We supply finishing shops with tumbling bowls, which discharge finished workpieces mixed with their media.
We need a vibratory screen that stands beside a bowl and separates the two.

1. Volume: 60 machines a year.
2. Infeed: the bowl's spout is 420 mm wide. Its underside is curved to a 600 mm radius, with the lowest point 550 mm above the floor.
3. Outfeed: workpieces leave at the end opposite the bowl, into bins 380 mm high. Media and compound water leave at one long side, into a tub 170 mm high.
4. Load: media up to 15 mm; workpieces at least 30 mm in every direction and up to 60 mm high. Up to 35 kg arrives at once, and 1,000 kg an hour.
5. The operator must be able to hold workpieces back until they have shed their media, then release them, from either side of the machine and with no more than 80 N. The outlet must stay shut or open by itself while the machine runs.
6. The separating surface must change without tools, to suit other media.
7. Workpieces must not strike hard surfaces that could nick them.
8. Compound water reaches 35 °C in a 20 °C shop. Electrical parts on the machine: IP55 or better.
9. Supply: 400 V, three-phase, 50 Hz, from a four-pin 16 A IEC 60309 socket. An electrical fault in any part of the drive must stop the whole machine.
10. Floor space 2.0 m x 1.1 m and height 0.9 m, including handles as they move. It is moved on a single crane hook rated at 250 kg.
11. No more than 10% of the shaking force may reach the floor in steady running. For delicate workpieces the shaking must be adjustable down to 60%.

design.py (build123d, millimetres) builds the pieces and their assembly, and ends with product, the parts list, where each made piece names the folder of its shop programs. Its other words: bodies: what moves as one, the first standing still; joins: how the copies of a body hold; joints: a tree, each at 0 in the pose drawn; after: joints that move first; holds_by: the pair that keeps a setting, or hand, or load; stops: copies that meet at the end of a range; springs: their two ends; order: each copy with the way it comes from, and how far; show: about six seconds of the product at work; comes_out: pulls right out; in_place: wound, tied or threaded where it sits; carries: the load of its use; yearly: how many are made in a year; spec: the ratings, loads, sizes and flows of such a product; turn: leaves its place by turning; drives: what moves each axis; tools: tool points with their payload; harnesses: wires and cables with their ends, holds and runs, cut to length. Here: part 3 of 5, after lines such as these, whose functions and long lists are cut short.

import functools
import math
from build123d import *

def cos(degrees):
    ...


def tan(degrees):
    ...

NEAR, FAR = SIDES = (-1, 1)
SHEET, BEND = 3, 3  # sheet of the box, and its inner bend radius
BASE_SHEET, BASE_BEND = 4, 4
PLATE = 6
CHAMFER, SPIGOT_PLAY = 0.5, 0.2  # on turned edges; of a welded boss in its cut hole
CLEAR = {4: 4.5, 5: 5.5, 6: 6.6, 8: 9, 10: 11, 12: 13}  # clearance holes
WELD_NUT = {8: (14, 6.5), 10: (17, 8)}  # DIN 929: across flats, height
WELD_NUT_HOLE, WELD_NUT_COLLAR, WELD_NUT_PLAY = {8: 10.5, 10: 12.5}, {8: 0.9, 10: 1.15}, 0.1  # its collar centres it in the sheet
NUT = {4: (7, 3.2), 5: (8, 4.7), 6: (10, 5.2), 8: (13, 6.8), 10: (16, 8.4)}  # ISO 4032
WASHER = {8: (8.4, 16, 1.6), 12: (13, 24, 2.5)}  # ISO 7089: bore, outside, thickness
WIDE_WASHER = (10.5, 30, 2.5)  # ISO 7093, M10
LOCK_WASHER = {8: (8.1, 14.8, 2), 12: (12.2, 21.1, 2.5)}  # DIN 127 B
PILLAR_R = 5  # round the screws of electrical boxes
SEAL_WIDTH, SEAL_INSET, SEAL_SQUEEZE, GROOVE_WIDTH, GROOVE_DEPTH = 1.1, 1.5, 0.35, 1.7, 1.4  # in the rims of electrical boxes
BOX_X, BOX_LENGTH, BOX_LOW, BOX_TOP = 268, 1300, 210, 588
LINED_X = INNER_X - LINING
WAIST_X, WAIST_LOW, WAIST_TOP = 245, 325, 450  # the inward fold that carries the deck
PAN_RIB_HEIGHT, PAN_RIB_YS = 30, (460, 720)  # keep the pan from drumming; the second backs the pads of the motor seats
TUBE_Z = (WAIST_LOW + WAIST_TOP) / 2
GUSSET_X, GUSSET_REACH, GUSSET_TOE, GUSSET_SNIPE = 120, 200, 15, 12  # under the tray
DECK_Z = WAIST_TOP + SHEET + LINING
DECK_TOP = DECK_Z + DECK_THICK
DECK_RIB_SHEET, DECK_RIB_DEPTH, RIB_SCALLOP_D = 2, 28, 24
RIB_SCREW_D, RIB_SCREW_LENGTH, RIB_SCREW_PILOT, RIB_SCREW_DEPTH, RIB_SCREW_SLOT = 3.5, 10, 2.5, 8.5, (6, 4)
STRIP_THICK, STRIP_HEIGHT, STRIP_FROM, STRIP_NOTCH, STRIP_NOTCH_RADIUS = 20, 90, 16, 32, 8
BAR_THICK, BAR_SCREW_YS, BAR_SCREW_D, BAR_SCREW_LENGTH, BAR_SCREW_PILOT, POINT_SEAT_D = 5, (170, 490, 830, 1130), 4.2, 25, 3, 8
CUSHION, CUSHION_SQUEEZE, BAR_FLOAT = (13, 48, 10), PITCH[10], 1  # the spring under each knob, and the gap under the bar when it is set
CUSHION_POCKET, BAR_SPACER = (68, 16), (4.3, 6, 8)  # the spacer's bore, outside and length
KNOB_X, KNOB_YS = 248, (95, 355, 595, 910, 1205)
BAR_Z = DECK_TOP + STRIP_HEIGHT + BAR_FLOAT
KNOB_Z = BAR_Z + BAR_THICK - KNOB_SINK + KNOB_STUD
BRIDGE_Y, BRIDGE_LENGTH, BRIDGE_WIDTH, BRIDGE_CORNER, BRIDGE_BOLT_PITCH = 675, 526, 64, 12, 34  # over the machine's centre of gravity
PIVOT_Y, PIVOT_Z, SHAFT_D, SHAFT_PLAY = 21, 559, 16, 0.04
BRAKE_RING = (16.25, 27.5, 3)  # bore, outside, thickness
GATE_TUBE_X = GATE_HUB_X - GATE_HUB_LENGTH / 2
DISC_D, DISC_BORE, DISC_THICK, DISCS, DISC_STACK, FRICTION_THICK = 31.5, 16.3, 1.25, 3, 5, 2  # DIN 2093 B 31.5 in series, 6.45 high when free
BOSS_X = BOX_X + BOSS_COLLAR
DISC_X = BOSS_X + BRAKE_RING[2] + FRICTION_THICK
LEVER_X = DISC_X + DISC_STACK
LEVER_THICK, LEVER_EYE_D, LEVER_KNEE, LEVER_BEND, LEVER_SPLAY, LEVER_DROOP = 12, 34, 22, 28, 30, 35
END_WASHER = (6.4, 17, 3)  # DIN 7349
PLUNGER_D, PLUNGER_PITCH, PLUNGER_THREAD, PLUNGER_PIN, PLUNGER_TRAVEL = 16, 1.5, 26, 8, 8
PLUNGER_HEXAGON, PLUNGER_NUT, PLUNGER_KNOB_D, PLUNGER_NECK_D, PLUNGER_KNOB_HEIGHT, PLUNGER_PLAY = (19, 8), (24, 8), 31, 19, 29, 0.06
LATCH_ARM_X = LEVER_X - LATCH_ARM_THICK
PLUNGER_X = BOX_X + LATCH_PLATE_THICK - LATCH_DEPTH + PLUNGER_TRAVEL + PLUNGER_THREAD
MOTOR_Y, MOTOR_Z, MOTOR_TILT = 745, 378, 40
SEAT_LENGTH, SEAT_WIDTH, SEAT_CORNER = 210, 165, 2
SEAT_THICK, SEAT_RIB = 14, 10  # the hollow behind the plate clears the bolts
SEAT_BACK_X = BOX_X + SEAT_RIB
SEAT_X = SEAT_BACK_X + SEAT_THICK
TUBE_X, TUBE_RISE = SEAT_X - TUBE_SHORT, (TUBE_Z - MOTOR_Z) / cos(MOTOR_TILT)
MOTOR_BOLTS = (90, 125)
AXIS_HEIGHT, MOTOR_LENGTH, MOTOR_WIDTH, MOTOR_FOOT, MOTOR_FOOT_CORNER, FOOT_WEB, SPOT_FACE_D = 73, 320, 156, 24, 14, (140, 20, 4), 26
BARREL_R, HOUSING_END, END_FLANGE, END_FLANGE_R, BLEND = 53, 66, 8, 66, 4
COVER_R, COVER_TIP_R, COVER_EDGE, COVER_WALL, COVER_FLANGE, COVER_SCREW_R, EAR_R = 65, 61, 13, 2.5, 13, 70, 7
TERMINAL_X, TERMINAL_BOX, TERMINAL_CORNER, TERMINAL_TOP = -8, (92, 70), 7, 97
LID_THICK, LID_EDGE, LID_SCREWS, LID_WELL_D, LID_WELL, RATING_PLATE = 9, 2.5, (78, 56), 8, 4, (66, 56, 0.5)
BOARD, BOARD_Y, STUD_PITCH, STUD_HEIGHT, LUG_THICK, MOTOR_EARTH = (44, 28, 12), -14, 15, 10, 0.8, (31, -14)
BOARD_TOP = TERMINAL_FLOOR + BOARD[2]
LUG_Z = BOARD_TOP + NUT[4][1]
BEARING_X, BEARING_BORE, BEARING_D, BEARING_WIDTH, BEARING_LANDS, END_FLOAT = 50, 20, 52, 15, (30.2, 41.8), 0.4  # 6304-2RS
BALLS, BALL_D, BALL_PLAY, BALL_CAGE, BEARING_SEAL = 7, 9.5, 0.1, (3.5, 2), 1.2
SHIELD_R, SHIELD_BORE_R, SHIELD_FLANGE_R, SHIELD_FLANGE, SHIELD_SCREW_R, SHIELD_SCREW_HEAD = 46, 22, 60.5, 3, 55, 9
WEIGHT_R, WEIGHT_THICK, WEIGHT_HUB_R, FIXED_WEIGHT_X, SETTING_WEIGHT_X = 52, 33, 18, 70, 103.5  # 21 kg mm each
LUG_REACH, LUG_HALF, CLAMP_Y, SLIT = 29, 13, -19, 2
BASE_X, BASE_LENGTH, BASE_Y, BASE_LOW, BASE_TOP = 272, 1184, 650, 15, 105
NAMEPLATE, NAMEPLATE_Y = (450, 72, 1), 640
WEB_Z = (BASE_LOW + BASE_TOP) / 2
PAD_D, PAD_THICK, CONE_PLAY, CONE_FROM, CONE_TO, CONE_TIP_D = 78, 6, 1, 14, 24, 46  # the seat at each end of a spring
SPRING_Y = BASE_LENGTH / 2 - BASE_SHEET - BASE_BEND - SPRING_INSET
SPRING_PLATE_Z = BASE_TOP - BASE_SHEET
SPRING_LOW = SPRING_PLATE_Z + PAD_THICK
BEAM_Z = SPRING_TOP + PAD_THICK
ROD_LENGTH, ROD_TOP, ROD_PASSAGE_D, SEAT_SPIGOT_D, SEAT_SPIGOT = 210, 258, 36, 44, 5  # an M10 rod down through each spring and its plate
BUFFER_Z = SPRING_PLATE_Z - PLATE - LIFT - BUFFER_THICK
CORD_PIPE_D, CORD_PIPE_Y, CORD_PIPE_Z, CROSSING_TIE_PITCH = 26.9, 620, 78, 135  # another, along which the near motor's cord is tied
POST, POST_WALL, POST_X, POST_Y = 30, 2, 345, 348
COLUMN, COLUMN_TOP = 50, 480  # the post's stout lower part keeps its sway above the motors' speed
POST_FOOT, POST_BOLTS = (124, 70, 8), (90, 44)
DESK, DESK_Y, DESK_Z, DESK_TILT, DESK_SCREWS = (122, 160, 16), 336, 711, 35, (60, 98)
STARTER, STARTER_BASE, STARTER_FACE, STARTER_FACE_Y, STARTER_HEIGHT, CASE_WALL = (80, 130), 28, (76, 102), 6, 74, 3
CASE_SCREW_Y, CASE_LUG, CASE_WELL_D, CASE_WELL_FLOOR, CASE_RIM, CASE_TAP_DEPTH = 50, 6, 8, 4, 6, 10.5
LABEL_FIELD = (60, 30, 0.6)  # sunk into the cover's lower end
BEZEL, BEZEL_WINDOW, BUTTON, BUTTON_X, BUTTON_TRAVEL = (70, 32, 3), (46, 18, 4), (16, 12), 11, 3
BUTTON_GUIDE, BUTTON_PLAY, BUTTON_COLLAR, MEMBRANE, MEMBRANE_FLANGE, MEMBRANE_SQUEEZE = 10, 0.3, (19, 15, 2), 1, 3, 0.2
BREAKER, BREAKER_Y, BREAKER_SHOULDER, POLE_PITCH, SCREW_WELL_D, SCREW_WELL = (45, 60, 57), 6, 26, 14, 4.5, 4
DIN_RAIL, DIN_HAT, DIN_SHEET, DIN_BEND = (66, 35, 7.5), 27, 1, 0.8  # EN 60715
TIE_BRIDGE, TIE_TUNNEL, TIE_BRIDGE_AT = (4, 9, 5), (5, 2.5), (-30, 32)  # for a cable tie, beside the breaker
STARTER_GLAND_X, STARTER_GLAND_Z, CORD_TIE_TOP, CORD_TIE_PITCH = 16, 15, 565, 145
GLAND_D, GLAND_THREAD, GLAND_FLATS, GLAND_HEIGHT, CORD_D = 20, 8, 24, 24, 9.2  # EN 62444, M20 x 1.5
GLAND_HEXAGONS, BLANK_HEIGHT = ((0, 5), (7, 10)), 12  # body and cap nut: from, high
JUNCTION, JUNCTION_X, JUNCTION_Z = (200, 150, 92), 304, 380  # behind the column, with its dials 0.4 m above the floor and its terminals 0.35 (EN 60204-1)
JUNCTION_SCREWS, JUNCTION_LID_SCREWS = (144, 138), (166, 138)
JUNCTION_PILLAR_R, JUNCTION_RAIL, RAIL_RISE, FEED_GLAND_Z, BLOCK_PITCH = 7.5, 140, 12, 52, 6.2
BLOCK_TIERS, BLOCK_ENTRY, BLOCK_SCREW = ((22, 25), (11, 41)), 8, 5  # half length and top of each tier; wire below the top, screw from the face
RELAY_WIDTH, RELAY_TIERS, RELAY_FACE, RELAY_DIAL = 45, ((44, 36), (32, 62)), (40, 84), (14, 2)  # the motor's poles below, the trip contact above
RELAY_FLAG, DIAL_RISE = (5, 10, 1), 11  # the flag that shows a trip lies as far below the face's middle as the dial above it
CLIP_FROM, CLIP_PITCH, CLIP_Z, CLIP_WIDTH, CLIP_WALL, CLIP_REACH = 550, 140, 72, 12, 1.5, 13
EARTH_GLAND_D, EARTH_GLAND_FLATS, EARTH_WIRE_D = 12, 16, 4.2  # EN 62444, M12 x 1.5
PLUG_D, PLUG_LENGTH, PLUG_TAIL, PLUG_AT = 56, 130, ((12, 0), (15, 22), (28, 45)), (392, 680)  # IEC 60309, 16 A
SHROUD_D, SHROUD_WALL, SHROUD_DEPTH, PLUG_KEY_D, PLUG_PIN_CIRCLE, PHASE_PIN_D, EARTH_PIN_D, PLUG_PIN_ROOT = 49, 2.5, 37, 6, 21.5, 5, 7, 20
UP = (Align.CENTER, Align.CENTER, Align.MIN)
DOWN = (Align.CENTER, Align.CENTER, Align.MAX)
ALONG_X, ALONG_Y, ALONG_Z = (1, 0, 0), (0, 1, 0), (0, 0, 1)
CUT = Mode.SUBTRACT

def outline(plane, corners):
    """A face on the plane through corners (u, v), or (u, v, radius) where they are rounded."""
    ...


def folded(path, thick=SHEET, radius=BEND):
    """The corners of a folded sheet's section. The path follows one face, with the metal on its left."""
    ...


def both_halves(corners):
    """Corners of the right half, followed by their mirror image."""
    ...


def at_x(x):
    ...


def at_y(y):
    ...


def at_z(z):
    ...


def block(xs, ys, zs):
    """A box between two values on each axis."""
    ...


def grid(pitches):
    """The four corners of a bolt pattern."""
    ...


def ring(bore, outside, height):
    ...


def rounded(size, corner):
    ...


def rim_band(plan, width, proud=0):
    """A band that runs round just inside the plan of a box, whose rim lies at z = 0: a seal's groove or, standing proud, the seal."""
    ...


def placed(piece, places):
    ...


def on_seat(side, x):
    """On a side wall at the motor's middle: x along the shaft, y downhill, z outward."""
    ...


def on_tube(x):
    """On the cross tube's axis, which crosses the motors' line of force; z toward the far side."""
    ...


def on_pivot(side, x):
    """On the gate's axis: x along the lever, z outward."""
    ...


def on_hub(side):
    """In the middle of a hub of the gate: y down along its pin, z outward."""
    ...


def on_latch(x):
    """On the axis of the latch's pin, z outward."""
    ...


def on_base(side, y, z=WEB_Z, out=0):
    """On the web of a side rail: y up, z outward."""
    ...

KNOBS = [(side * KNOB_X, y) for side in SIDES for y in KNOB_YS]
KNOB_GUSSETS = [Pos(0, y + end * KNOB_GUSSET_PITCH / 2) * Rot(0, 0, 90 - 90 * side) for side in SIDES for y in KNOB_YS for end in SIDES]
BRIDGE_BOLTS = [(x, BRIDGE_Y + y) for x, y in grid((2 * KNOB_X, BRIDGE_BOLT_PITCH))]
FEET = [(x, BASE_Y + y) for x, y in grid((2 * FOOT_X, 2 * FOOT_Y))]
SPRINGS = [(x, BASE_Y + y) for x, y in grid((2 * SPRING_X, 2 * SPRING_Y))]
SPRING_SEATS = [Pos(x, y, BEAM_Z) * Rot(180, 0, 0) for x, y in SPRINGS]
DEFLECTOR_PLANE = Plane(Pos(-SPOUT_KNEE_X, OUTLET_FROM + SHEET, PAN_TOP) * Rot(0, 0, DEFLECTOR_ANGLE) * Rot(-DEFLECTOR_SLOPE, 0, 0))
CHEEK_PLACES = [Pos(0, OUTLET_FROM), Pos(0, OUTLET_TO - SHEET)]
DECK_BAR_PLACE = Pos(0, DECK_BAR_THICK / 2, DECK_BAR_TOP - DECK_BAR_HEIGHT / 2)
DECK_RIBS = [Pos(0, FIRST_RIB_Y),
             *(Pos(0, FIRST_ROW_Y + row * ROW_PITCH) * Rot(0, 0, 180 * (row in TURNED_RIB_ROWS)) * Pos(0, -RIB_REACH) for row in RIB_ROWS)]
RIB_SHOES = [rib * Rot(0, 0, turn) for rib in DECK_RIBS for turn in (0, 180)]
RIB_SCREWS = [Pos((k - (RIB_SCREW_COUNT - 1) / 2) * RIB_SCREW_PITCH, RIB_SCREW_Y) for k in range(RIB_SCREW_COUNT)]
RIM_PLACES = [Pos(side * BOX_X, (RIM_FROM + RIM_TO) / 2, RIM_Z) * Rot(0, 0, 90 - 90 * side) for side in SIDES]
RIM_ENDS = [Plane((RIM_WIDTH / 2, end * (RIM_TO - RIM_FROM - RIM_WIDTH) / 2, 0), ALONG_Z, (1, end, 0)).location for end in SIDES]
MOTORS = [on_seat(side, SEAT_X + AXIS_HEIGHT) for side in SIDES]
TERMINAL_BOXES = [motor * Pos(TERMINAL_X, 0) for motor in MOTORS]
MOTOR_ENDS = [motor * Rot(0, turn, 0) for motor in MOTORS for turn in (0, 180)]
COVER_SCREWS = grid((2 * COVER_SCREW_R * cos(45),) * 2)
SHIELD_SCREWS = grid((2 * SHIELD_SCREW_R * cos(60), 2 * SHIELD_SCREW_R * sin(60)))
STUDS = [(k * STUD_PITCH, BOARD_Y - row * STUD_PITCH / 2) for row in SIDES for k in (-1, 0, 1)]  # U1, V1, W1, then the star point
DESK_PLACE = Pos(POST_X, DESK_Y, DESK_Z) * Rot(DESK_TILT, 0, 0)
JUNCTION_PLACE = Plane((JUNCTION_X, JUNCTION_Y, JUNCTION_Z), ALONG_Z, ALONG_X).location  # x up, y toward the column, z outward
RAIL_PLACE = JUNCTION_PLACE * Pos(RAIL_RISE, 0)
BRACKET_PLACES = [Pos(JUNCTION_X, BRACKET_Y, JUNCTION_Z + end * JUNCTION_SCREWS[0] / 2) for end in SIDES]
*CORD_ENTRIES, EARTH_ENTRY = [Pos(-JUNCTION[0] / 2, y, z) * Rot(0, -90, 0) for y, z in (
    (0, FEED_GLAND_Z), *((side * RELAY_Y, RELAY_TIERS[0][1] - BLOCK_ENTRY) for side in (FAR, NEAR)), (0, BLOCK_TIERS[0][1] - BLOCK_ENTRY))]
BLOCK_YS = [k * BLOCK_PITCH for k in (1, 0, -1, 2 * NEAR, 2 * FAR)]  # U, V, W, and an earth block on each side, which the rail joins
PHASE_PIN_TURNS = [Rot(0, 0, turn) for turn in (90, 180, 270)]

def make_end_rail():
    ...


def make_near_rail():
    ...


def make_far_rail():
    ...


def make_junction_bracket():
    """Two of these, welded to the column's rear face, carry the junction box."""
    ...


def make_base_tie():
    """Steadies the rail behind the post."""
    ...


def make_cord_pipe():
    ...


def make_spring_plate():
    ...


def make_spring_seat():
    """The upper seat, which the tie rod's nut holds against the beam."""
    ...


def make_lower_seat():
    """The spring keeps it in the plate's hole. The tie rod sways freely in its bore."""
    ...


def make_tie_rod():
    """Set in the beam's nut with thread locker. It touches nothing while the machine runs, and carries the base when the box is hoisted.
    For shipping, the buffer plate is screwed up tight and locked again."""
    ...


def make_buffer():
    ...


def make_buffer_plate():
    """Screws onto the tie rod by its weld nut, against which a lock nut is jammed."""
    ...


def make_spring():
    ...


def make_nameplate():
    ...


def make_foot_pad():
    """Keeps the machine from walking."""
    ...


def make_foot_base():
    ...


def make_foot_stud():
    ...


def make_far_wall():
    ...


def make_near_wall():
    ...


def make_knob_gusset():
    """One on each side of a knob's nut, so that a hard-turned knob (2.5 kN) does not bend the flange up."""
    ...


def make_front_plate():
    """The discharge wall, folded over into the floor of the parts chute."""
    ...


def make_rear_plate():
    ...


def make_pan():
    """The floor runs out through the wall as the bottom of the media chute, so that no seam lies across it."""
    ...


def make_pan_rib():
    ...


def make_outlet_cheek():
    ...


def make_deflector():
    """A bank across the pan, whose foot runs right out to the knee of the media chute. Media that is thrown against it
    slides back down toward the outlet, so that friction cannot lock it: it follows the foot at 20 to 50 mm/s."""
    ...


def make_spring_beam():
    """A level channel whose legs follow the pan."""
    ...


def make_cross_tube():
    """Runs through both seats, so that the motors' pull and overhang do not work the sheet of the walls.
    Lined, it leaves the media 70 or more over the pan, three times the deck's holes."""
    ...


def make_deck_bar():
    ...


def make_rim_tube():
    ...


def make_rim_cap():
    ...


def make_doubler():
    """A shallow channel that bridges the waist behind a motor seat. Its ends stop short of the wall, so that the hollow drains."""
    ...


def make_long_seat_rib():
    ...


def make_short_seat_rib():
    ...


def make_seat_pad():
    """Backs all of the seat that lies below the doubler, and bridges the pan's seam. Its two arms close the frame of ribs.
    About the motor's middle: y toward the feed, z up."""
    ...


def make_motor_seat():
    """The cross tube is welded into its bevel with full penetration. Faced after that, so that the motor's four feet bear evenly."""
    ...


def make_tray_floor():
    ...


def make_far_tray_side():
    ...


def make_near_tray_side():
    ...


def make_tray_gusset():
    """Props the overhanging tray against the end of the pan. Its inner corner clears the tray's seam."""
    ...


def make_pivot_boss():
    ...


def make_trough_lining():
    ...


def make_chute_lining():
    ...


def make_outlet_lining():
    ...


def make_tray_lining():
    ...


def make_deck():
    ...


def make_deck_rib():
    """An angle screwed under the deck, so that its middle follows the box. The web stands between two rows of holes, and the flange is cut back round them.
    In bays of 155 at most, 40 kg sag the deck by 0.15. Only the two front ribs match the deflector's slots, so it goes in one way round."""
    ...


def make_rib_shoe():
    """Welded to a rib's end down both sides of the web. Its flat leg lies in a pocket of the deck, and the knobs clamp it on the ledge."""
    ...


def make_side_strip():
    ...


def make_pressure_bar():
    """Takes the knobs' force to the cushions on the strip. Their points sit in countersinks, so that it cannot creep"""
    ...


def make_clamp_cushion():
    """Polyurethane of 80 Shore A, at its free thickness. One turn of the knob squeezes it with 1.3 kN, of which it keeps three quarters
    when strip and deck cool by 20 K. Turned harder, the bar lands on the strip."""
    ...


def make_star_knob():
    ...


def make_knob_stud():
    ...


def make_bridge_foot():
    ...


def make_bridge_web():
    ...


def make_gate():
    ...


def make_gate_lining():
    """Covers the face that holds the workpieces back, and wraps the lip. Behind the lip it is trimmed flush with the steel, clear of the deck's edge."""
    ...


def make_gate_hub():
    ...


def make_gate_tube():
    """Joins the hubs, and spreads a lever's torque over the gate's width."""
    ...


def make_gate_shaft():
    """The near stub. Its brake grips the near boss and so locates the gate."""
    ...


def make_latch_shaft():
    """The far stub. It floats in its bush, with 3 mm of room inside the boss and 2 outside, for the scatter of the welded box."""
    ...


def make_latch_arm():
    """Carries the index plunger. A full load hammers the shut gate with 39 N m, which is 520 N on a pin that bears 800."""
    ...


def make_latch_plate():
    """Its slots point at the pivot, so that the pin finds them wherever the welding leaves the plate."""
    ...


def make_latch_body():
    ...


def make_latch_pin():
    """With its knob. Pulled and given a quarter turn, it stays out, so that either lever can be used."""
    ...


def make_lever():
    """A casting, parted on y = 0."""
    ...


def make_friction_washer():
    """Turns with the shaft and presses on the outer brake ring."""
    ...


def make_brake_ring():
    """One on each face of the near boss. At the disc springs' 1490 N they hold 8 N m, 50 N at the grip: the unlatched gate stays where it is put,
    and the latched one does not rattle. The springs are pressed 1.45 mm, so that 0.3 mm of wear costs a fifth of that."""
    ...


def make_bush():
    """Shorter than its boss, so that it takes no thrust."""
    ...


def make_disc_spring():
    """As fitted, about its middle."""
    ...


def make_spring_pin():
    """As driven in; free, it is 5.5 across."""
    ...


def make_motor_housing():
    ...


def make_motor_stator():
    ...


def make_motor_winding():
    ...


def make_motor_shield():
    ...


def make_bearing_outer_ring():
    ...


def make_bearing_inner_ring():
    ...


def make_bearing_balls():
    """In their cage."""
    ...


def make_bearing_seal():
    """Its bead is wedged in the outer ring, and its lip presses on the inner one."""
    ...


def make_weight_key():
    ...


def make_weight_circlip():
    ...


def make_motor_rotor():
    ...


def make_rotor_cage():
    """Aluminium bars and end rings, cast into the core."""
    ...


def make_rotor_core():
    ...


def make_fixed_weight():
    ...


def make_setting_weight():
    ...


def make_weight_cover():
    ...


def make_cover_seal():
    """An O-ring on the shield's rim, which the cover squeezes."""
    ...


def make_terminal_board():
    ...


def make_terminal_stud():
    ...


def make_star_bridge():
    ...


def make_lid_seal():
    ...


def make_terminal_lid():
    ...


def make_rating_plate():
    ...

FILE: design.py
# Post and electrics

def post_section(plane, size):
    with BuildSketch(plane) as section:
        RectangleRounded(size, size, 2 * POST_WALL)
        RectangleRounded(size - 2 * POST_WALL, size - 2 * POST_WALL, POST_WALL, mode=CUT)
    return section.sketch


POST_MITRE = Plane((0, 0, 0), z_dir=(1, 0, 1))
POST_HEIGHT = DESK_Z - COLUMN_TOP - PLATE + (POST_Y - DESK_Y) * tan(DESK_TILT) - SHEET / cos(DESK_TILT)
ARM_LENGTH = POST_X - BASE_X - PLATE


def make_post():
    with BuildPart() as post:
        extrude(post_section(Plane.XY, POST), POST_HEIGHT + POST)
        split(bisect_by=Plane(Pos(0, 0, POST_HEIGHT) * Rot(DESK_TILT, 0, 0)), keep=Keep.BOTTOM)
    return post.part


def make_post_column():
    with BuildPart() as column:
        extrude(post_section(at_z(-COLUMN), COLUMN), COLUMN + COLUMN_TOP - WEB_Z)
        split(bisect_by=POST_MITRE)
    return column.part


def make_column_cap():
    with BuildPart() as cap:
        with BuildSketch():
            RectangleRounded(COLUMN - POST_WALL, COLUMN - POST_WALL, 1.5 * POST_WALL)
        extrude(amount=PLATE)
        Hole(CLEAR[8] / 2)  # vents the post
    return cap.part


def make_post_arm():
    with BuildPart() as arm:
        extrude(post_section(at_x(-ARM_LENGTH), COLUMN), ARM_LENGTH + COLUMN)
        split(bisect_by=POST_MITRE, keep=Keep.BOTTOM)
    return arm.part


def make_post_foot():
    with BuildPart() as foot:
        with BuildSketch():
            RectangleRounded(*POST_FOOT)
        extrude(amount=PLATE)
        Hole(CLEAR[8] / 2)  # vents the tube
        with Locations(grid(POST_BOLTS)):
            Hole(CLEAR[8] / 2)
    return foot.part


def make_desk():
    with BuildPart() as desk:
        with BuildSketch():
            RectangleRounded(*DESK)
        extrude(amount=-SHEET)
        with Locations(grid(DESK_SCREWS)):
            Hole(CLEAR[4] / 2)
    return desk.part


def open_case(plan, height):
    with BuildPart() as case:
        extrude(plan, height)
        with BuildSketch(at_z(CASE_WALL)):
            offset(plan, -CASE_WALL, mode=Mode.ADD)
        extrude(amount=height, mode=CUT)
        add(Pos(0, 0, height) * rim_band(plan, GROOVE_WIDTH), mode=CUT)
    return case.part


def junction_plan():
    """The sealed room of the junction box with its wall, which passes inside all screws."""
    with BuildSketch() as plan:
        Rectangle(*(size - 2 * CASE_WALL for size in JUNCTION[:2]))
        with Locations(grid(((JUNCTION_SCREWS[0] + JUNCTION_LID_SCREWS[0]) / 2, JUNCTION_SCREWS[1]))):
            SlotCenterToCenter((JUNCTION_LID_SCREWS[0] - JUNCTION_SCREWS[0]) / 2, 2 * JUNCTION_PILLAR_R, mode=CUT)
        fillet(plan.vertices(), CASE_WALL)
        offset(amount=CASE_WALL)
    return plan.sketch


def make_starter_seal():
    return rim_band(rounded(STARTER, 2 * CASE_WALL), SEAL_WIDTH, SEAL_SQUEEZE)


def make_junction_seal():
    return rim_band(junction_plan(), SEAL_WIDTH, SEAL_SQUEEZE)


def make_starter_base():
    with BuildPart() as base:
        add(open_case(rounded(STARTER, 2 * CASE_WALL), STARTER_BASE))
        with Locations(grid(DESK_SCREWS)):
            Cylinder(PILLAR_R, CASE_TAP_DEPTH + CASE_WALL / 2, align=UP)
            Cylinder(4 / 2, CASE_TAP_DEPTH, align=UP, mode=CUT)
        with Locations((*TIE_BRIDGE_AT, CASE_WALL)):
            Box(*TIE_BRIDGE, align=UP)
            Box(TIE_BRIDGE[0], *TIE_TUNNEL, align=UP, mode=CUT)
        for end in SIDES:  # lugs for the cover's screws
            add(block((-PILLAR_R, PILLAR_R), (end * CASE_SCREW_Y, end * (STARTER[1] / 2 - CASE_WALL)), (STARTER_BASE - CASE_LUG, STARTER_BASE)))
            with Locations((0, end * CASE_SCREW_Y, STARTER_BASE)):
                Cylinder(PILLAR_R, CASE_LUG, align=DOWN)
                Hole(4 / 2, CASE_LUG)
        with Locations(at_y(-STARTER[1] / 2)), Locations([(side * STARTER_GLAND_X, STARTER_GLAND_Z) for side in SIDES]):
            Hole(GLAND_D / 2)
    return base.part


def make_din_rail(length):
    """On the floor of its case."""
    top = CASE_WALL + DIN_RAIL[2] - DIN_SHEET
    path = both_halves([(-DIN_RAIL[1] / 2, top), (-DIN_HAT / 2, top), (-DIN_HAT / 2, CASE_WALL)])
    with BuildPart() as rail:
        extrude(outline(Plane.YZ, folded(path, DIN_SHEET, DIN_BEND)), length / 2, both=True)
    return rail.part


def rail_slot():
    """The room for the rail in a foot that hooks under its flanges."""
    top = CASE_WALL + DIN_RAIL[2]
    under, hook = top - DIN_SHEET, DIN_HAT / 2 + 2 * DIN_SHEET
    with BuildPart() as slot:
        extrude(outline(Plane.YZ, both_halves([(hook, 0), (hook, under), (DIN_RAIL[1] / 2, under), (DIN_RAIL[1] / 2, top)])), DIN_RAIL[0], both=True)
    return slot.part


def make_blanking_plug():
    with BuildPart() as plug:
        add(hexagon(GLAND_FLATS, BLANK_HEIGHT))
        Cylinder(GLAND_D / 2, GLAND_THREAD, align=DOWN)
    return plug.part


def starter_hood(inset):
    shoulder = STARTER_BASE + CASE_RIM
    with BuildPart() as hood:
        with BuildSketch(at_z(STARTER_BASE)):
            RectangleRounded(*(size - 2 * inset for size in STARTER), 2 * CASE_WALL - inset)
        extrude(amount=shoulder - STARTER_BASE - inset)
        with BuildSketch(at_z(shoulder - inset)):
            RectangleRounded(STARTER[0] - 2 - 2 * inset, STARTER[1] - 4 - 2 * inset, 5 - inset)
        with BuildSketch(at_z(STARTER_HEIGHT - inset)), Locations((0, STARTER_FACE_Y)):
            RectangleRounded(*(size - 2 * inset for size in STARTER_FACE), 5 - inset)
        loft(ruled=True)
    return hood.part


def make_starter_cover():
    screws = [(0, end * CASE_SCREW_Y) for end in SIDES]
    with BuildPart() as room:
        add(starter_hood(CASE_WALL))
        with Locations(screws):
            Hole(CASE_WELL_D / 2 + 2)
    with BuildPart() as cover:
        add(starter_hood(0))
        fillet(cover.edges().group_by(Axis.Z)[-1], 1)
        add(room.part, mode=CUT)
        with Locations(at_z(STARTER_BASE + CASE_WELL_FLOOR)), Locations(screws):
            Cylinder(CASE_WELL_D / 2, STARTER_HEIGHT, align=UP, mode=CUT)
            Hole(CLEAR[4] / 2)
        with Locations([(side * BUTTON_X, STARTER_FACE_Y, STARTER_HEIGHT) for side in SIDES]):
            Box(BUTTON[0] + BUTTON_PLAY, BUTTON[1] + BUTTON_PLAY, 2 * CASE_WALL, mode=CUT)
        lower_end = cover.faces().filter_by(lambda face: face.center().Y < 0 and face.normal_at().Y < -cos(45)).sort_by(SortBy.AREA)[-1]
        with BuildSketch(Plane(lower_end.center(), ALONG_X, lower_end.normal_at())):
            RectangleRounded(*LABEL_FIELD[:2], 2)
        extrude(amount=LABEL_FIELD[2], both=True, mode=CUT)
    return cover.part


def make_button_membrane():
    """Seals round the buttons. The bezel squeezes its edge onto the cover."""
    with BuildPart() as membrane:
        with BuildSketch():
            RectangleRounded(*BEZEL_WINDOW)
            offset(amount=MEMBRANE_FLANGE)
            with GridLocations(2 * BUTTON_X, 0, 2, 1):
                Rectangle(*BUTTON, mode=CUT)
        extrude(amount=MEMBRANE)
    return membrane.part


def make_starter_bezel():
    with BuildPart() as bezel:
        with BuildSketch():
            RectangleRounded(*BEZEL[:2], 2)
            RectangleRounded(*BEZEL_WINDOW, mode=CUT)
        extrude(amount=BEZEL[2])
        add(Pos(0, 0, -MEMBRANE_SQUEEZE) * make_button_membrane(), mode=CUT)
    return bezel.part


def rail_device(xs, poles):
    """A body clipped onto the starter's rail, with a screw terminal at both ends of each pole."""
    with BuildPart() as device:
        add(block(xs, (BREAKER_Y - BREAKER[1] / 2, BREAKER_Y + BREAKER[1] / 2), (CASE_WALL, CASE_WALL + BREAKER_SHOULDER)))
        add(Pos(0, BREAKER_Y) * rail_slot(), mode=CUT)
        with Locations([(pole * POLE_PITCH, BREAKER_Y + end * (BREAKER[0] + BREAKER[1]) / 4, CASE_WALL + BREAKER_SHOULDER) for pole in poles for end in SIDES]):
            Hole(SCREW_WELL_D / 2, SCREW_WELL)
    return device.part


def make_breaker():
    top = CASE_WALL + BREAKER[2]
    with BuildPart() as breaker:
        add(rail_device((-BREAKER[0] / 2, BREAKER[0] / 2), (-1, 0, 1)))
        with Locations((0, BREAKER_Y, top)):
            Box(BREAKER[0], BREAKER[0], BREAKER[2] - BREAKER_SHOULDER, align=DOWN)
        with Locations([(side * BUTTON_X, STARTER_FACE_Y, top) for side in SIDES]):
            Box(BUTTON[0] + BUTTON_PLAY, BUTTON[1] + BUTTON_PLAY, BUTTON_GUIDE + BUTTON_TRAVEL, align=DOWN, mode=CUT)
        with Locations([(side * BLOCK_PITCH / 2, BREAKER_Y - BREAKER[0] / 2 + BLOCK_SCREW, top) for side in SIDES]):
            Hole(SCREW_WELL_D / 2, SCREW_WELL)
    return breaker.part


def make_earth_terminal():
    return rail_device((BREAKER[0] / 2, 4 * POLE_PITCH - BREAKER[0] / 2), (2,))


def make_button():
    """About the starter's face. Its collar lies under the cover."""
    with BuildPart() as button:
        with Locations((0, 0, BUTTON_TRAVEL + 1)):
            Box(*BUTTON, STARTER_HEIGHT - CASE_WALL - BREAKER[2] + BUTTON_GUIDE + BUTTON_TRAVEL + 1, align=DOWN)
        fillet(button.edges().group_by(Axis.Z)[-1], 1)
        with Locations((0, 0, -CASE_WALL)):
            Box(*BUTTON_COLLAR, align=DOWN)
    return button.part


def make_junction_box():
    with BuildPart() as case:
        add(open_case(junction_plan(), JUNCTION[2]))
        with BuildSketch():  # pillars for the lid's screws and the wells of the fixing screws
            RectangleRounded(*JUNCTION[:2], 2 * CASE_WALL)
            add(junction_plan(), mode=CUT)
        extrude(amount=JUNCTION[2])
        with Locations(at_z(JUNCTION[2])):
            with Locations(grid(JUNCTION_SCREWS)):
                CounterBoreHole(CLEAR[4] / 2, CASE_WELL_D / 2, JUNCTION[2] - CASE_WELL_FLOOR)
            with Locations(grid(JUNCTION_LID_SCREWS)):
                Hole(4 / 2, CASE_TAP_DEPTH)
        with Locations(CORD_ENTRIES):
            Hole(GLAND_D / 2, CASE_WALL)
        with Locations(EARTH_ENTRY):
            Hole(EARTH_GLAND_D / 2, CASE_WALL)
    return case.part


def make_junction_lid():
    """Clear, so that the relays' dials and trip flags are read with the box shut."""
    with BuildPart() as lid:
        with BuildSketch():
            RectangleRounded(*JUNCTION[:2], 2 * CASE_WALL)
        extrude(amount=CASE_WALL)
        with Locations(grid(JUNCTION_LID_SCREWS)):
            Hole(CLEAR[4] / 2)
    return lid.part


def rail_slice(tiers, width=BLOCK_PITCH, poles=(0,)):
    """A body on the junction box's rail, with a screw at both ends of each pole of each tier."""
    with BuildPart() as body:
        for half, top in tiers:
            add(block((-half, half), (-width / 2, width / 2), (CASE_WALL, top)))
            with Locations([(end * (half - BLOCK_SCREW), pole * POLE_PITCH, top) for end in SIDES for pole in poles]):
                Hole(SCREW_WELL_D / 2, SCREW_WELL)
        add(Rot(0, 0, 90) * rail_slot(), mode=CUT)
    return body.part


def make_overload_relay():
    length, top = RELAY_FACE
    with BuildPart() as relay:
        add(rail_slice(RELAY_TIERS, RELAY_WIDTH, (-1, 0, 1)))
        with Locations(at_z(top)):
            Box(length, RELAY_WIDTH, top - RELAY_TIERS[-1][1], align=DOWN)
            with Locations((DIAL_RISE, 0)):
                Cylinder(RELAY_DIAL[0] / 2, RELAY_DIAL[1], align=UP)
            with Locations((-DIAL_RISE, 0)):
                Box(*RELAY_FLAG, align=UP)
    return relay.part


def make_terminal_block():
    """Joins four wires, each in a clamp of its own."""
    return rail_slice(BLOCK_TIERS)


def make_end_bracket():
    return rail_slice(BLOCK_TIERS[:1])


def make_gland(d, flats, bore):
    """As tightened on its cord or wire."""
    with BuildPart() as gland:
        Cylinder(flats / 2 - CHAMFER, GLAND_HEIGHT, align=UP)
        fillet(gland.edges().sort_by(Axis.Z)[-1], flats / 4)
        for z, height in GLAND_HEXAGONS:
            with BuildSketch(at_z(z)):
                RegularPolygon(flats / 2, 6, major_radius=False)
            extrude(amount=height)
        Cylinder(d / 2, GLAND_THREAD, align=DOWN)
        Hole(bore / 2)
    return gland.part


def make_cord_clip():
    centre = CORD_D / 2 + CLIP_WALL
    with BuildPart() as clip:
        with BuildSketch(Plane.YZ):
            Rectangle(CLIP_REACH + CLIP_WIDTH / 2, 2 * CLIP_WALL, align=Align.MIN)
            with Locations((0, centre)):
                Circle(centre)
                Circle(CORD_D / 2, mode=CUT)
        extrude(amount=CLIP_WIDTH / 2, both=True)
        with Locations((0, CLIP_REACH)):
            Hole(CLEAR[5] / 2)
    return clip.part


def make_plug_pin(d):
    """On the pin circle, at +x."""
    with BuildPart() as pin:
        with Locations((PLUG_PIN_CIRCLE / 2, 0, PLUG_LENGTH - 1)):
            Cylinder(d / 2, SHROUD_DEPTH + PLUG_PIN_ROOT, align=DOWN)
        fillet(pin.edges().sort_by(Axis.Z)[-1], d / 3)
    return pin.part


def make_mains_plug():
    """About the cord's entry, its pins toward +z. The key lies beside the earth pin: 6 h, for 400 V."""
    outer, inner, floor = SHROUD_D / 2, SHROUD_D / 2 - SHROUD_WALL, PLUG_LENGTH - SHROUD_DEPTH
    with BuildPart() as plug:
        revolve(outline(Plane.XZ, [(0, 0), *PLUG_TAIL, (PLUG_D / 2, floor), (outer, floor), (outer, PLUG_LENGTH), (0, PLUG_LENGTH)]), Axis.Z)
        with Locations(at_z(floor)):
            with Locations((outer, 0)):
                Cylinder(PLUG_KEY_D / 2, SHROUD_DEPTH, align=UP)
            Cylinder(inner, SHROUD_DEPTH, align=UP, mode=CUT)
        add([make_plug_pin(EARTH_PIN_D), *(turn * make_plug_pin(PHASE_PIN_D) for turn in PHASE_PIN_TURNS)], mode=CUT)
    return plug.part


# Fasteners

def hexagon(flats, height):
    with BuildPart() as part:
        Cylinder(flats * 0.58, height, align=UP)
        chamfer(part.edges().filter_by(GeomType.CIRCLE), flats * 0.06)
        with BuildSketch():
            RegularPolygon(flats / 2, 6, major_radius=False)
        extrude(amount=height, mode=Mode.INTERSECT)
    return part.part


def make_nut(d, flats, height):
    with BuildPart() as nut:
        add(hexagon(flats, height))
        Hole(d / 2)
    return nut.part


def make_weld_nut(d):
    """DIN 929: the face that lies on the sheet is at z = 0."""
    with BuildPart() as nut:
        add(hexagon(*WELD_NUT[d]))
        Cylinder((WELD_NUT_HOLE[d] - WELD_NUT_PLAY) / 2, WELD_NUT_COLLAR[d], align=DOWN)
        Hole(d / 2)
    return nut.part


def make_locknut(d):
    """ISO 7040, with its nylon insert."""
    flats, height = NUT[d]
    with BuildPart() as nut:
        add(hexagon(flats, height))
        with Locations(at_z(height)):
            Cone(0.47 * flats, 0.4 * flats, 0.3 * d, align=UP)
        Hole(d / 2)
    return nut.part


def make_hex_bolt(d, length):
    with BuildPart() as bolt:
        add(hexagon(*{8: (13, 5.3), 12: (18, 7.5)}[d]))
        Cylinder(d / 2, length, align=DOWN)
        chamfer(bolt.edges().sort_by(Axis.Z)[0], 0.6)
    return bolt.part


def make_cap_screw(d, length):
    head, key = {4: (7, 3), 5: (8.5, 4), 6: (10, 5), 8: (13, 6)}[d]
    with BuildPart() as screw:
        Cylinder(head / 2, d, align=UP)
        Cylinder(d / 2, length, align=DOWN)
        chamfer(screw.edges().sort_by(Axis.Z)[0], d / 10)
        with BuildSketch(at_z(d)):
            RegularPolygon(key / 2, 6, major_radius=False)
        extrude(amount=-0.55 * d, mode=CUT)
    return screw.part


def make_lever_screw():
    """ISO 7380 M6 x 16, set with thread locker."""
    with BuildPart() as screw:
        revolve(outline(Plane.XZ, [(0, 0), (5.25, 0), (5.25, 0.5), (4, 3.3, 2.6), (0, 3.3)]), Axis.Z)
        Cylinder(6 / 2, 16, align=DOWN)
        chamfer(screw.edges().sort_by(Axis.Z)[0], 0.6)
        with BuildSketch(at_z(3.3)):
            RegularPolygon(4 / 2, 6, major_radius=False)
        extrude(amount=-2, mode=CUT)
    return screw.part


def make_tapping_screw(d, length):
    """Pan head, for plastics."""
    head, high = {3.5: (6.6, 2.9), 4.2: (8, 3.4)}[d]
    with BuildPart() as screw:
        revolve(outline(Plane.XZ, [(0, high), (head / 2, high, high / 2), (head / 2, 0), (d / 2, 0), (d / 2, 0.8 * d - length), (d / 10, -length), (0, -length)]), Axis.Z)
        with Locations(at_z(high)):
            for turn in (0, 90):
                Box(head / 2, 0.8, 1.6, rotation=(0, 0, turn), align=DOWN, mode=CUT)
    return screw.part


def make_shield_screw():
    head = SHIELD_SCREW_HEAD / 2
    with BuildPart() as screw:
        revolve(outline(Plane.XZ, [(0, 0), (head, 0), (2, 2 - head), (2, -10), (0, -10)]), Axis.Z)
        with BuildSketch():
            RegularPolygon(2.5 / 2, 6, major_radius=False)
        extrude(amount=-1.5, mode=CUT)
    return screw.part


def make_lock_washer(d):
    _, outside, thick = LOCK_WASHER[d]
    with BuildPart() as washer:
        add(ring(*LOCK_WASHER[d]))
        add(block((0, outside), (-0.3, 0.3), (0, thick)), mode=CUT)
    return washer.part


if __name__ == "__main__":
    over = Rot(180, 0, 0)
    base = Pos(0, BASE_Y, 0)
    strip_xs = [side * KNOB_X for side in SIDES]
    strip_screws = [Pos(x, y, DECK_TOP + STRIP_HEIGHT) for x in strip_xs for y in BAR_SCREW_YS]
    post_bolts = [(POST_Y + y, WEB_Z + z) for y, z in grid(POST_BOLTS)]
    motor_bolts = [on_seat(side, SEAT_X + MOTOR_FOOT) * Pos(x, y) for side in SIDES for x, y in grid(MOTOR_BOLTS)]
    weld_nut_m10 = make_weld_nut(10)
    locknut_m10 = make_locknut(10)
    washer_m8 = ring(*WASHER[8])
    lock_washer_m8 = make_lock_washer(8)
    screw_m4 = make_cap_screw(4, 10)

    assembly = Compound(children=[
        base * Rot(0, 0, 180) * make_near_rail(),  # Near rail-1
        base * make_far_rail(),  # Far rail-1
        *placed(make_end_rail(), [base * Rot(0, 0, turn) for turn in (0, 180)]),  # End rail
        on_base(FAR, POST_Y, out=-BASE_SHEET) * over * make_base_tie(),  # Base tie-1
        on_base(FAR, CORD_PIPE_Y, CORD_PIPE_Z, -BASE_SHEET) * over * make_cord_pipe(),  # Cord pipe-1
        *placed(make_spring_plate(), [Pos(x, y, SPRING_PLATE_Z) * Rot(0, 0, turn) for (x, y), turn in zip(SPRINGS, (180, 90, 270, 0))]),  # Spring plate
        *placed(weld_nut_m10, [Pos(x, y, BASE_LOW + BASE_SHEET) for x, y in FEET]),  # Weld nut M10
        *placed(make_foot_pad(), [Pos(x, y) for x, y in FEET]),  # Foot pad
        *placed(make_foot_base(), [Pos(x, y) for x, y in FEET]),  # Foot base
        *placed(make_foot_stud(), [Pos(x, y) for x, y in FEET]),  # Foot stud
        *placed(make_nut(10, *NUT[10]), [Pos(x, y, BASE_LOW + BASE_SHEET + WELD_NUT[10][1]) for x, y in FEET]),  # Foot nut
        on_base(NEAR, NAMEPLATE_Y) * make_nameplate(),  # Nameplate-1

        Location() * make_pan(),  # Pan-1
        Location() * make_near_wall(),  # Near wall-1

        Location() * make_far_wall(),  # Far wall-1
        Location() * make_front_plate(),  # Front plate-1
        Location() * make_rear_plate(),  # Rear plate-1
        *placed(make_outlet_cheek(), CHEEK_PLACES),  # Outlet cheek
        DEFLECTOR_PLANE.location * make_deflector(),  # Deflector-1
        *placed(make_spring_beam(), [Pos(0, BASE_Y + end * SPRING_Y) for end in SIDES]),  # Spring beam
        *placed(make_pan_rib(), [Pos(0, y) for y in PAN_RIB_YS]),  # Pan rib
        on_tube(-TUBE_X) * make_cross_tube(),  # Cross tube-1
        DECK_BAR_PLACE * make_deck_bar(),  # Deck bar-1
        *placed(make_rim_tube(), RIM_PLACES),  # Rim tube
        *placed(make_rim_cap(), [place * end for place in RIM_PLACES for end in RIM_ENDS]),  # Rim cap
        *placed(make_doubler(), [Pos(side * WAIST_X, MOTOR_Y, TUBE_Z) * Rot(0, 90 - 90 * side, 0) for side in SIDES]),  # Doubler
        *placed(make_seat_pad(), [Pos(x, MOTOR_Y, MOTOR_Z) for x in (-SEAT_BACK_X, BOX_X)]),  # Seat pad
        *placed(make_long_seat_rib(), [on_seat(side, BOX_X) * Pos(0, (SEAT_RIB - SEAT_WIDTH) / 2) for side in SIDES]),  # Long seat rib
        *placed(make_short_seat_rib(), [on_seat(side, BOX_X) * Pos(side * (SEAT_RIB - SEAT_LENGTH) / 2, 0) * Rot(0, 0, 90) for side in SIDES]),  # Short seat rib
        *placed(make_motor_seat(), [on_seat(side, SEAT_X) for side in SIDES]),  # Motor seat
        Location() * make_tray_floor(),  # Tray floor-1
        Location() * make_near_tray_side(),  # Near tray side-1
        Location() * make_far_tray_side(),  # Far tray side-1
        *placed(make_tray_gusset(), [Pos(side * GUSSET_X, 0) for side in SIDES]),  # Tray gusset
        *placed(make_knob_gusset(), KNOB_GUSSETS),  # Knob gusset
        *placed(make_pivot_boss(), [on_pivot(side, BOX_X) for side in SIDES]),  # Pivot boss
        on_pivot(FAR, BOX_X) * make_latch_plate(),  # Latch plate-1
        *placed(weld_nut_m10, [Pos(x, y, BOX_TOP - SHEET) * over for x, y in KNOBS]),  # Weld nut M10
        *placed(make_weld_nut(8), [Pos(x, y, BOX_TOP - SHEET) * over for x, y in BRIDGE_BOLTS]),  # Weld nut M8
        Location() * make_trough_lining(),  # Trough lining-1
        Location() * make_chute_lining(),  # Chute lining-1
        Location() * make_outlet_lining(),  # Outlet lining-1
        Location() * make_tray_lining(),  # Tray lining-1

        Pos(0, 0, DECK_Z) * make_deck(),  # Deck-1
        *placed(make_deck_rib(), [Pos(0, 0, DECK_Z) * rib for rib in DECK_RIBS]),  # Deck rib
        *placed(make_rib_shoe(), [Pos(0, 0, DECK_Z) * shoe for shoe in RIB_SHOES]),  # Rib shoe
        *placed(make_tapping_screw(RIB_SCREW_D, RIB_SCREW_LENGTH), [Pos(0, 0, DECK_Z - DECK_RIB_SHEET) * rib * screw * over for rib in DECK_RIBS for screw in RIB_SCREWS]),  # Rib screw
        *placed(make_side_strip(), [Pos(x, 0, DECK_TOP) for x in strip_xs]),  # Side strip
        *placed(make_pressure_bar(), [Pos(x, 0, BAR_Z) for x in strip_xs]),  # Pressure bar
        *placed(make_clamp_cushion(), [Pos(x, y, BAR_Z - CUSHION[2]) for x, y in KNOBS]),  # Clamp cushion
        *placed(ring(*BAR_SPACER), strip_screws),  # Bar spacer
        *placed(make_tapping_screw(BAR_SCREW_D, BAR_SCREW_LENGTH), [place * Pos(0, 0, BAR_SPACER[2]) for place in strip_screws]),  # Strip screw
        *placed(make_star_knob(), [Pos(x, y, KNOB_Z) for x, y in KNOBS]),  # Star knob
        *placed(make_knob_stud(), [Pos(x, y, KNOB_Z) for x, y in KNOBS]),  # Knob stud
        Pos(0, BRIDGE_Y, BOX_TOP) * make_bridge_foot(),  # Bridge foot-1
        Pos(0, BRIDGE_Y, BOX_TOP + PLATE) * make_bridge_web(),  # Bridge web-1
        *placed(washer_m8, [Pos(x, y, BOX_TOP + PLATE) for x, y in BRIDGE_BOLTS]),  # Washer M8
        *placed(lock_washer_m8, [Pos(x, y, BOX_TOP + PLATE + WASHER[8][2]) for x, y in BRIDGE_BOLTS]),  # Lock washer M8
        *placed(make_hex_bolt(8, 20), [Pos(x, y, BOX_TOP + PLATE + WASHER[8][2] + LOCK_WASHER[8][2]) for x, y in BRIDGE_BOLTS]),  # Bridge bolt

        *placed(make_spring(), [Pos(x, y, SPRING_LOW) for x, y in SPRINGS]),  # Spring
        *placed(make_spring_seat(), SPRING_SEATS),  # Spring seat
        *placed(make_lower_seat(), [Pos(x, y, SPRING_PLATE_Z) for x, y in SPRINGS]),  # Lower seat
        *placed(weld_nut_m10, [Pos(x, y, BEAM_Z + SHEET) for x, y in SPRINGS]),  # Weld nut M10
        *placed(make_tie_rod(), [Pos(x, y, ROD_TOP) for x, y in SPRINGS]),  # Tie rod
        *placed(ring(*WIDE_WASHER), [seat * Pos(0, 0, CONE_TO) for seat in SPRING_SEATS]),  # Wide washer
        *placed(locknut_m10, [seat * Pos(0, 0, CONE_TO + WIDE_WASHER[2]) for seat in SPRING_SEATS]),  # Rod nut
        *placed(make_buffer(), [Pos(x, y, BUFFER_Z) for x, y in SPRINGS]),  # Buffer
        *placed(make_buffer_plate(), [Pos(x, y, BUFFER_Z - BASE_SHEET) for x, y in SPRINGS]),  # Buffer plate
        *placed(weld_nut_m10, [Pos(x, y, BUFFER_Z - BASE_SHEET) * over for x, y in SPRINGS]),  # Weld nut M10
        *placed(locknut_m10, [Pos(x, y, BUFFER_Z - BASE_SHEET - WELD_NUT[10][1]) * over for x, y in SPRINGS]),  # Rod nut

        *placed(make_bush(), [on_pivot(side, (LINED_X + BOSS_X) / 2) for side in SIDES]),  # Bush
        Pos(0, PIVOT_Y, PIVOT_Z) * make_gate(),  # Gate-1
        Pos(0, PIVOT_Y, PIVOT_Z) * make_gate_lining(),  # Gate lining-1
        *placed(make_gate_hub(), [on_hub(side) for side in SIDES]),  # Gate hub
        on_pivot(FAR, -GATE_TUBE_X) * make_gate_tube(),  # Gate tube-1
        *placed(make_brake_ring(), [on_pivot(NEAR, x) for x in (LINED_X - BRAKE_RING[2], BOSS_X)]),  # Brake ring
        on_pivot(NEAR, GATE_TUBE_X) * make_gate_shaft(),  # Gate shaft-1
        on_pivot(FAR, GATE_TUBE_X) * make_latch_shaft(),  # Latch shaft-1
        *placed(make_spring_pin(), [on_hub(side) * Rot(90, 0, 0) for side in SIDES]),  # Gate pin
        on_pivot(NEAR, DISC_X - FRICTION_THICK) * make_friction_washer(),  # Friction washer-1
        *placed(make_disc_spring(), [on_pivot(NEAR, DISC_X + (k + 0.5) * DISC_STACK / DISCS) * Rot(180 * k, 0, 0) for k in range(DISCS)]),  # Disc spring
        on_pivot(FAR, LATCH_ARM_X) * make_latch_arm(),  # Latch arm-1
        on_latch(PLUNGER_X) * make_latch_body(),  # Latch body-1
        on_latch(PLUNGER_X) * make_latch_pin(),  # Latch pin-1
        on_latch(LEVER_X) * make_nut(PLUNGER_D, *PLUNGER_NUT),  # Latch nut-1
        *placed(make_lever(), [on_pivot(side, LEVER_X) for side in SIDES]),  # Lever
        *placed(ring(*END_WASHER), [on_pivot(side, LEVER_X + LEVER_THICK) for side in SIDES]),  # Lever washer
        *placed(make_lever_screw(), [on_pivot(side, LEVER_X + LEVER_THICK + END_WASHER[2]) for side in SIDES]),  # Lever screw

        *placed(make_motor_housing(), MOTORS),  # Motor housing
        *placed(make_motor_stator(), MOTORS),  # Motor stator
        *placed(make_motor_winding(), MOTORS),  # Motor winding
        *placed(make_motor_shield(), MOTOR_ENDS),  # Motor shield
        *placed(make_shield_screw(), [end * at_x(HOUSING_END + SHIELD_FLANGE).location * Pos(u, v) for end in MOTOR_ENDS for u, v in SHIELD_SCREWS]),  # Shield screw
        *placed(make_bearing_outer_ring(), MOTOR_ENDS),  # Bearing outer ring
        *placed(make_bearing_inner_ring(), MOTOR_ENDS),  # Bearing inner ring
        *placed(make_bearing_balls(), MOTOR_ENDS),  # Bearing balls
        *placed(make_bearing_seal(), [end * Pos(x, 0) for end in MOTOR_ENDS for x in (0, BEARING_WIDTH - BEARING_SEAL)]),  # Bearing seal
        *placed(make_motor_rotor(), MOTORS),  # Motor rotor
        *placed(make_rotor_core(), MOTORS),  # Rotor core
        *placed(make_rotor_cage(), MOTORS),  # Rotor cage
        *placed(make_weight_key(), MOTOR_ENDS),  # Weight key
        *placed(make_fixed_weight(), MOTOR_ENDS),  # Fixed weight
        *placed(make_setting_weight(), MOTOR_ENDS),  # Setting weight
        *placed(make_cap_screw(8, 25), [end * Pos(FIXED_WEIGHT_X + WEIGHT_THICK / 2, CLAMP_Y, LUG_HALF) for end in MOTOR_ENDS]),  # Fixed weight screw
        *placed(make_cap_screw(8, 25), [end * Pos(SETTING_WEIGHT_X + WEIGHT_THICK / 2, CLAMP_Y, LUG_HALF) for end in MOTOR_ENDS]),  # Setting weight screw
        *placed(make_weight_circlip(), MOTOR_ENDS),  # Weight circlip
        *placed(make_cover_seal(), MOTOR_ENDS),  # Cover seal
        *placed(make_weight_cover(), MOTOR_ENDS),  # Weight cover
        *placed(make_cap_screw(5, 20), [end * at_x(HOUSING_END + COVER_FLANGE).location * Pos(u, v) for end in MOTOR_ENDS for u, v in COVER_SCREWS]),  # Cover screw
        *placed(make_terminal_board(), TERMINAL_BOXES),  # Motor terminals
        *placed(make_terminal_stud(), [box * Pos(x, y, BOARD_TOP) for box in TERMINAL_BOXES for x, y in STUDS]),  # Terminal stud
        *placed(make_star_bridge(), [box * Pos(*STUDS[4], LUG_Z) for box in TERMINAL_BOXES]),  # Star bridge
        *placed(make_nut(4, *NUT[4]), [box * Pos(x, y, LUG_Z + LUG_THICK) for box in TERMINAL_BOXES for x, y in STUDS]),  # Terminal nut
        *placed(screw_m4, [box * Pos(*MOTOR_EARTH, LUG_Z + LUG_THICK) for box in TERMINAL_BOXES]),  # Motor earth screw
        *placed(make_lid_seal(), [box * Pos(0, 0, TERMINAL_TOP) for box in TERMINAL_BOXES]),  # Lid seal
        *placed(make_terminal_lid(), [box * Pos(0, 0, TERMINAL_TOP) for box in TERMINAL_BOXES]),  # Terminal lid
        *placed(screw_m4, [box * Pos(x, y, TERMINAL_TOP + LID_THICK - LID_WELL) for box in TERMINAL_BOXES for x, y in grid(LID_SCREWS)]),  # Lid screw
        *placed(make_rating_plate(), [box * Pos(0, 0, TERMINAL_TOP + LID_THICK) for box in TERMINAL_BOXES]),  # Rating plate
        *placed(ring(*WASHER[12]), motor_bolts),  # Washer M12
        *placed(make_lock_washer(12), [place * Pos(0, 0, WASHER[12][2]) for place in motor_bolts]),  # Lock washer
        *placed(make_hex_bolt(12, 45), [place * Pos(0, 0, WASHER[12][2] + LOCK_WASHER[12][2]) for place in motor_bolts]),  # Motor bolt

        Pos(POST_X, POST_Y, COLUMN_TOP + PLATE) * make_post(),  # Post-1
        Pos(POST_X, POST_Y, COLUMN_TOP) * make_column_cap(),  # Column cap-1
        Pos(POST_X, POST_Y, WEB_Z) * make_post_column(),  # Post column-1
        Pos(POST_X, POST_Y, WEB_Z) * make_post_arm(),  # Post arm-1
        on_base(FAR, POST_Y) * make_post_foot(),  # Post foot-1
        DESK_PLACE * make_desk(),  # Desk-1
        *placed(make_junction_bracket(), BRACKET_PLACES),  # Junction bracket
        *placed(washer_m8, [on_base(FAR, y, z, PLATE) for y, z in post_bolts]),  # Washer M8
        *placed(make_hex_bolt(8, 25), [on_base(FAR, y, z, PLATE + WASHER[8][2]) for y, z in post_bolts]),  # Post bolt
        *placed(lock_washer_m8, [on_base(FAR, y, z, -BASE_SHEET) * over for y, z in post_bolts]),  # Lock washer M8
        *placed(make_nut(8, *NUT[8]), [on_base(FAR, y, z, -BASE_SHEET - LOCK_WASHER[8][2]) * over for y, z in post_bolts]),  # Post nut
        DESK_PLACE * make_starter_base(),  # Starter base-1
        DESK_PLACE * Pos(0, 0, STARTER_BASE) * make_starter_seal(),  # Starter seal-1
        DESK_PLACE * Pos(0, BREAKER_Y) * make_din_rail(DIN_RAIL[0]),  # Starter rail-1
        DESK_PLACE * make_breaker(),  # Breaker-1
        DESK_PLACE * make_earth_terminal(),  # Earth terminal-1
        DESK_PLACE * make_starter_cover(),  # Starter cover-1
        *placed(screw_m4, [DESK_PLACE * Pos(0, end * CASE_SCREW_Y, STARTER_BASE + CASE_WELL_FLOOR) for end in SIDES]),  # Case screw
        DESK_PLACE * Pos(0, STARTER_FACE_Y, STARTER_HEIGHT) * make_starter_bezel(),  # Starter bezel-1
        DESK_PLACE * Pos(0, STARTER_FACE_Y, STARTER_HEIGHT) * make_button_membrane(),  # Button membrane-1
        DESK_PLACE * Pos(-BUTTON_X, STARTER_FACE_Y, STARTER_HEIGHT) * make_button(),  # Stop button-1
        DESK_PLACE * Pos(BUTTON_X, STARTER_FACE_Y, STARTER_HEIGHT) * make_button(),  # Start button-1
        *placed(make_cap_screw(4, 12), [DESK_PLACE * Pos(x, y, -SHEET) * over for x, y in grid(DESK_SCREWS)]),  # Starter screw
        JUNCTION_PLACE * make_junction_box(),  # Junction box-1
        RAIL_PLACE * Rot(0, 0, 90) * make_din_rail(JUNCTION_RAIL),  # Junction rail-1
        *placed(make_terminal_block(), [RAIL_PLACE * Pos(0, y) for y in BLOCK_YS[:3]]),  # Terminal block
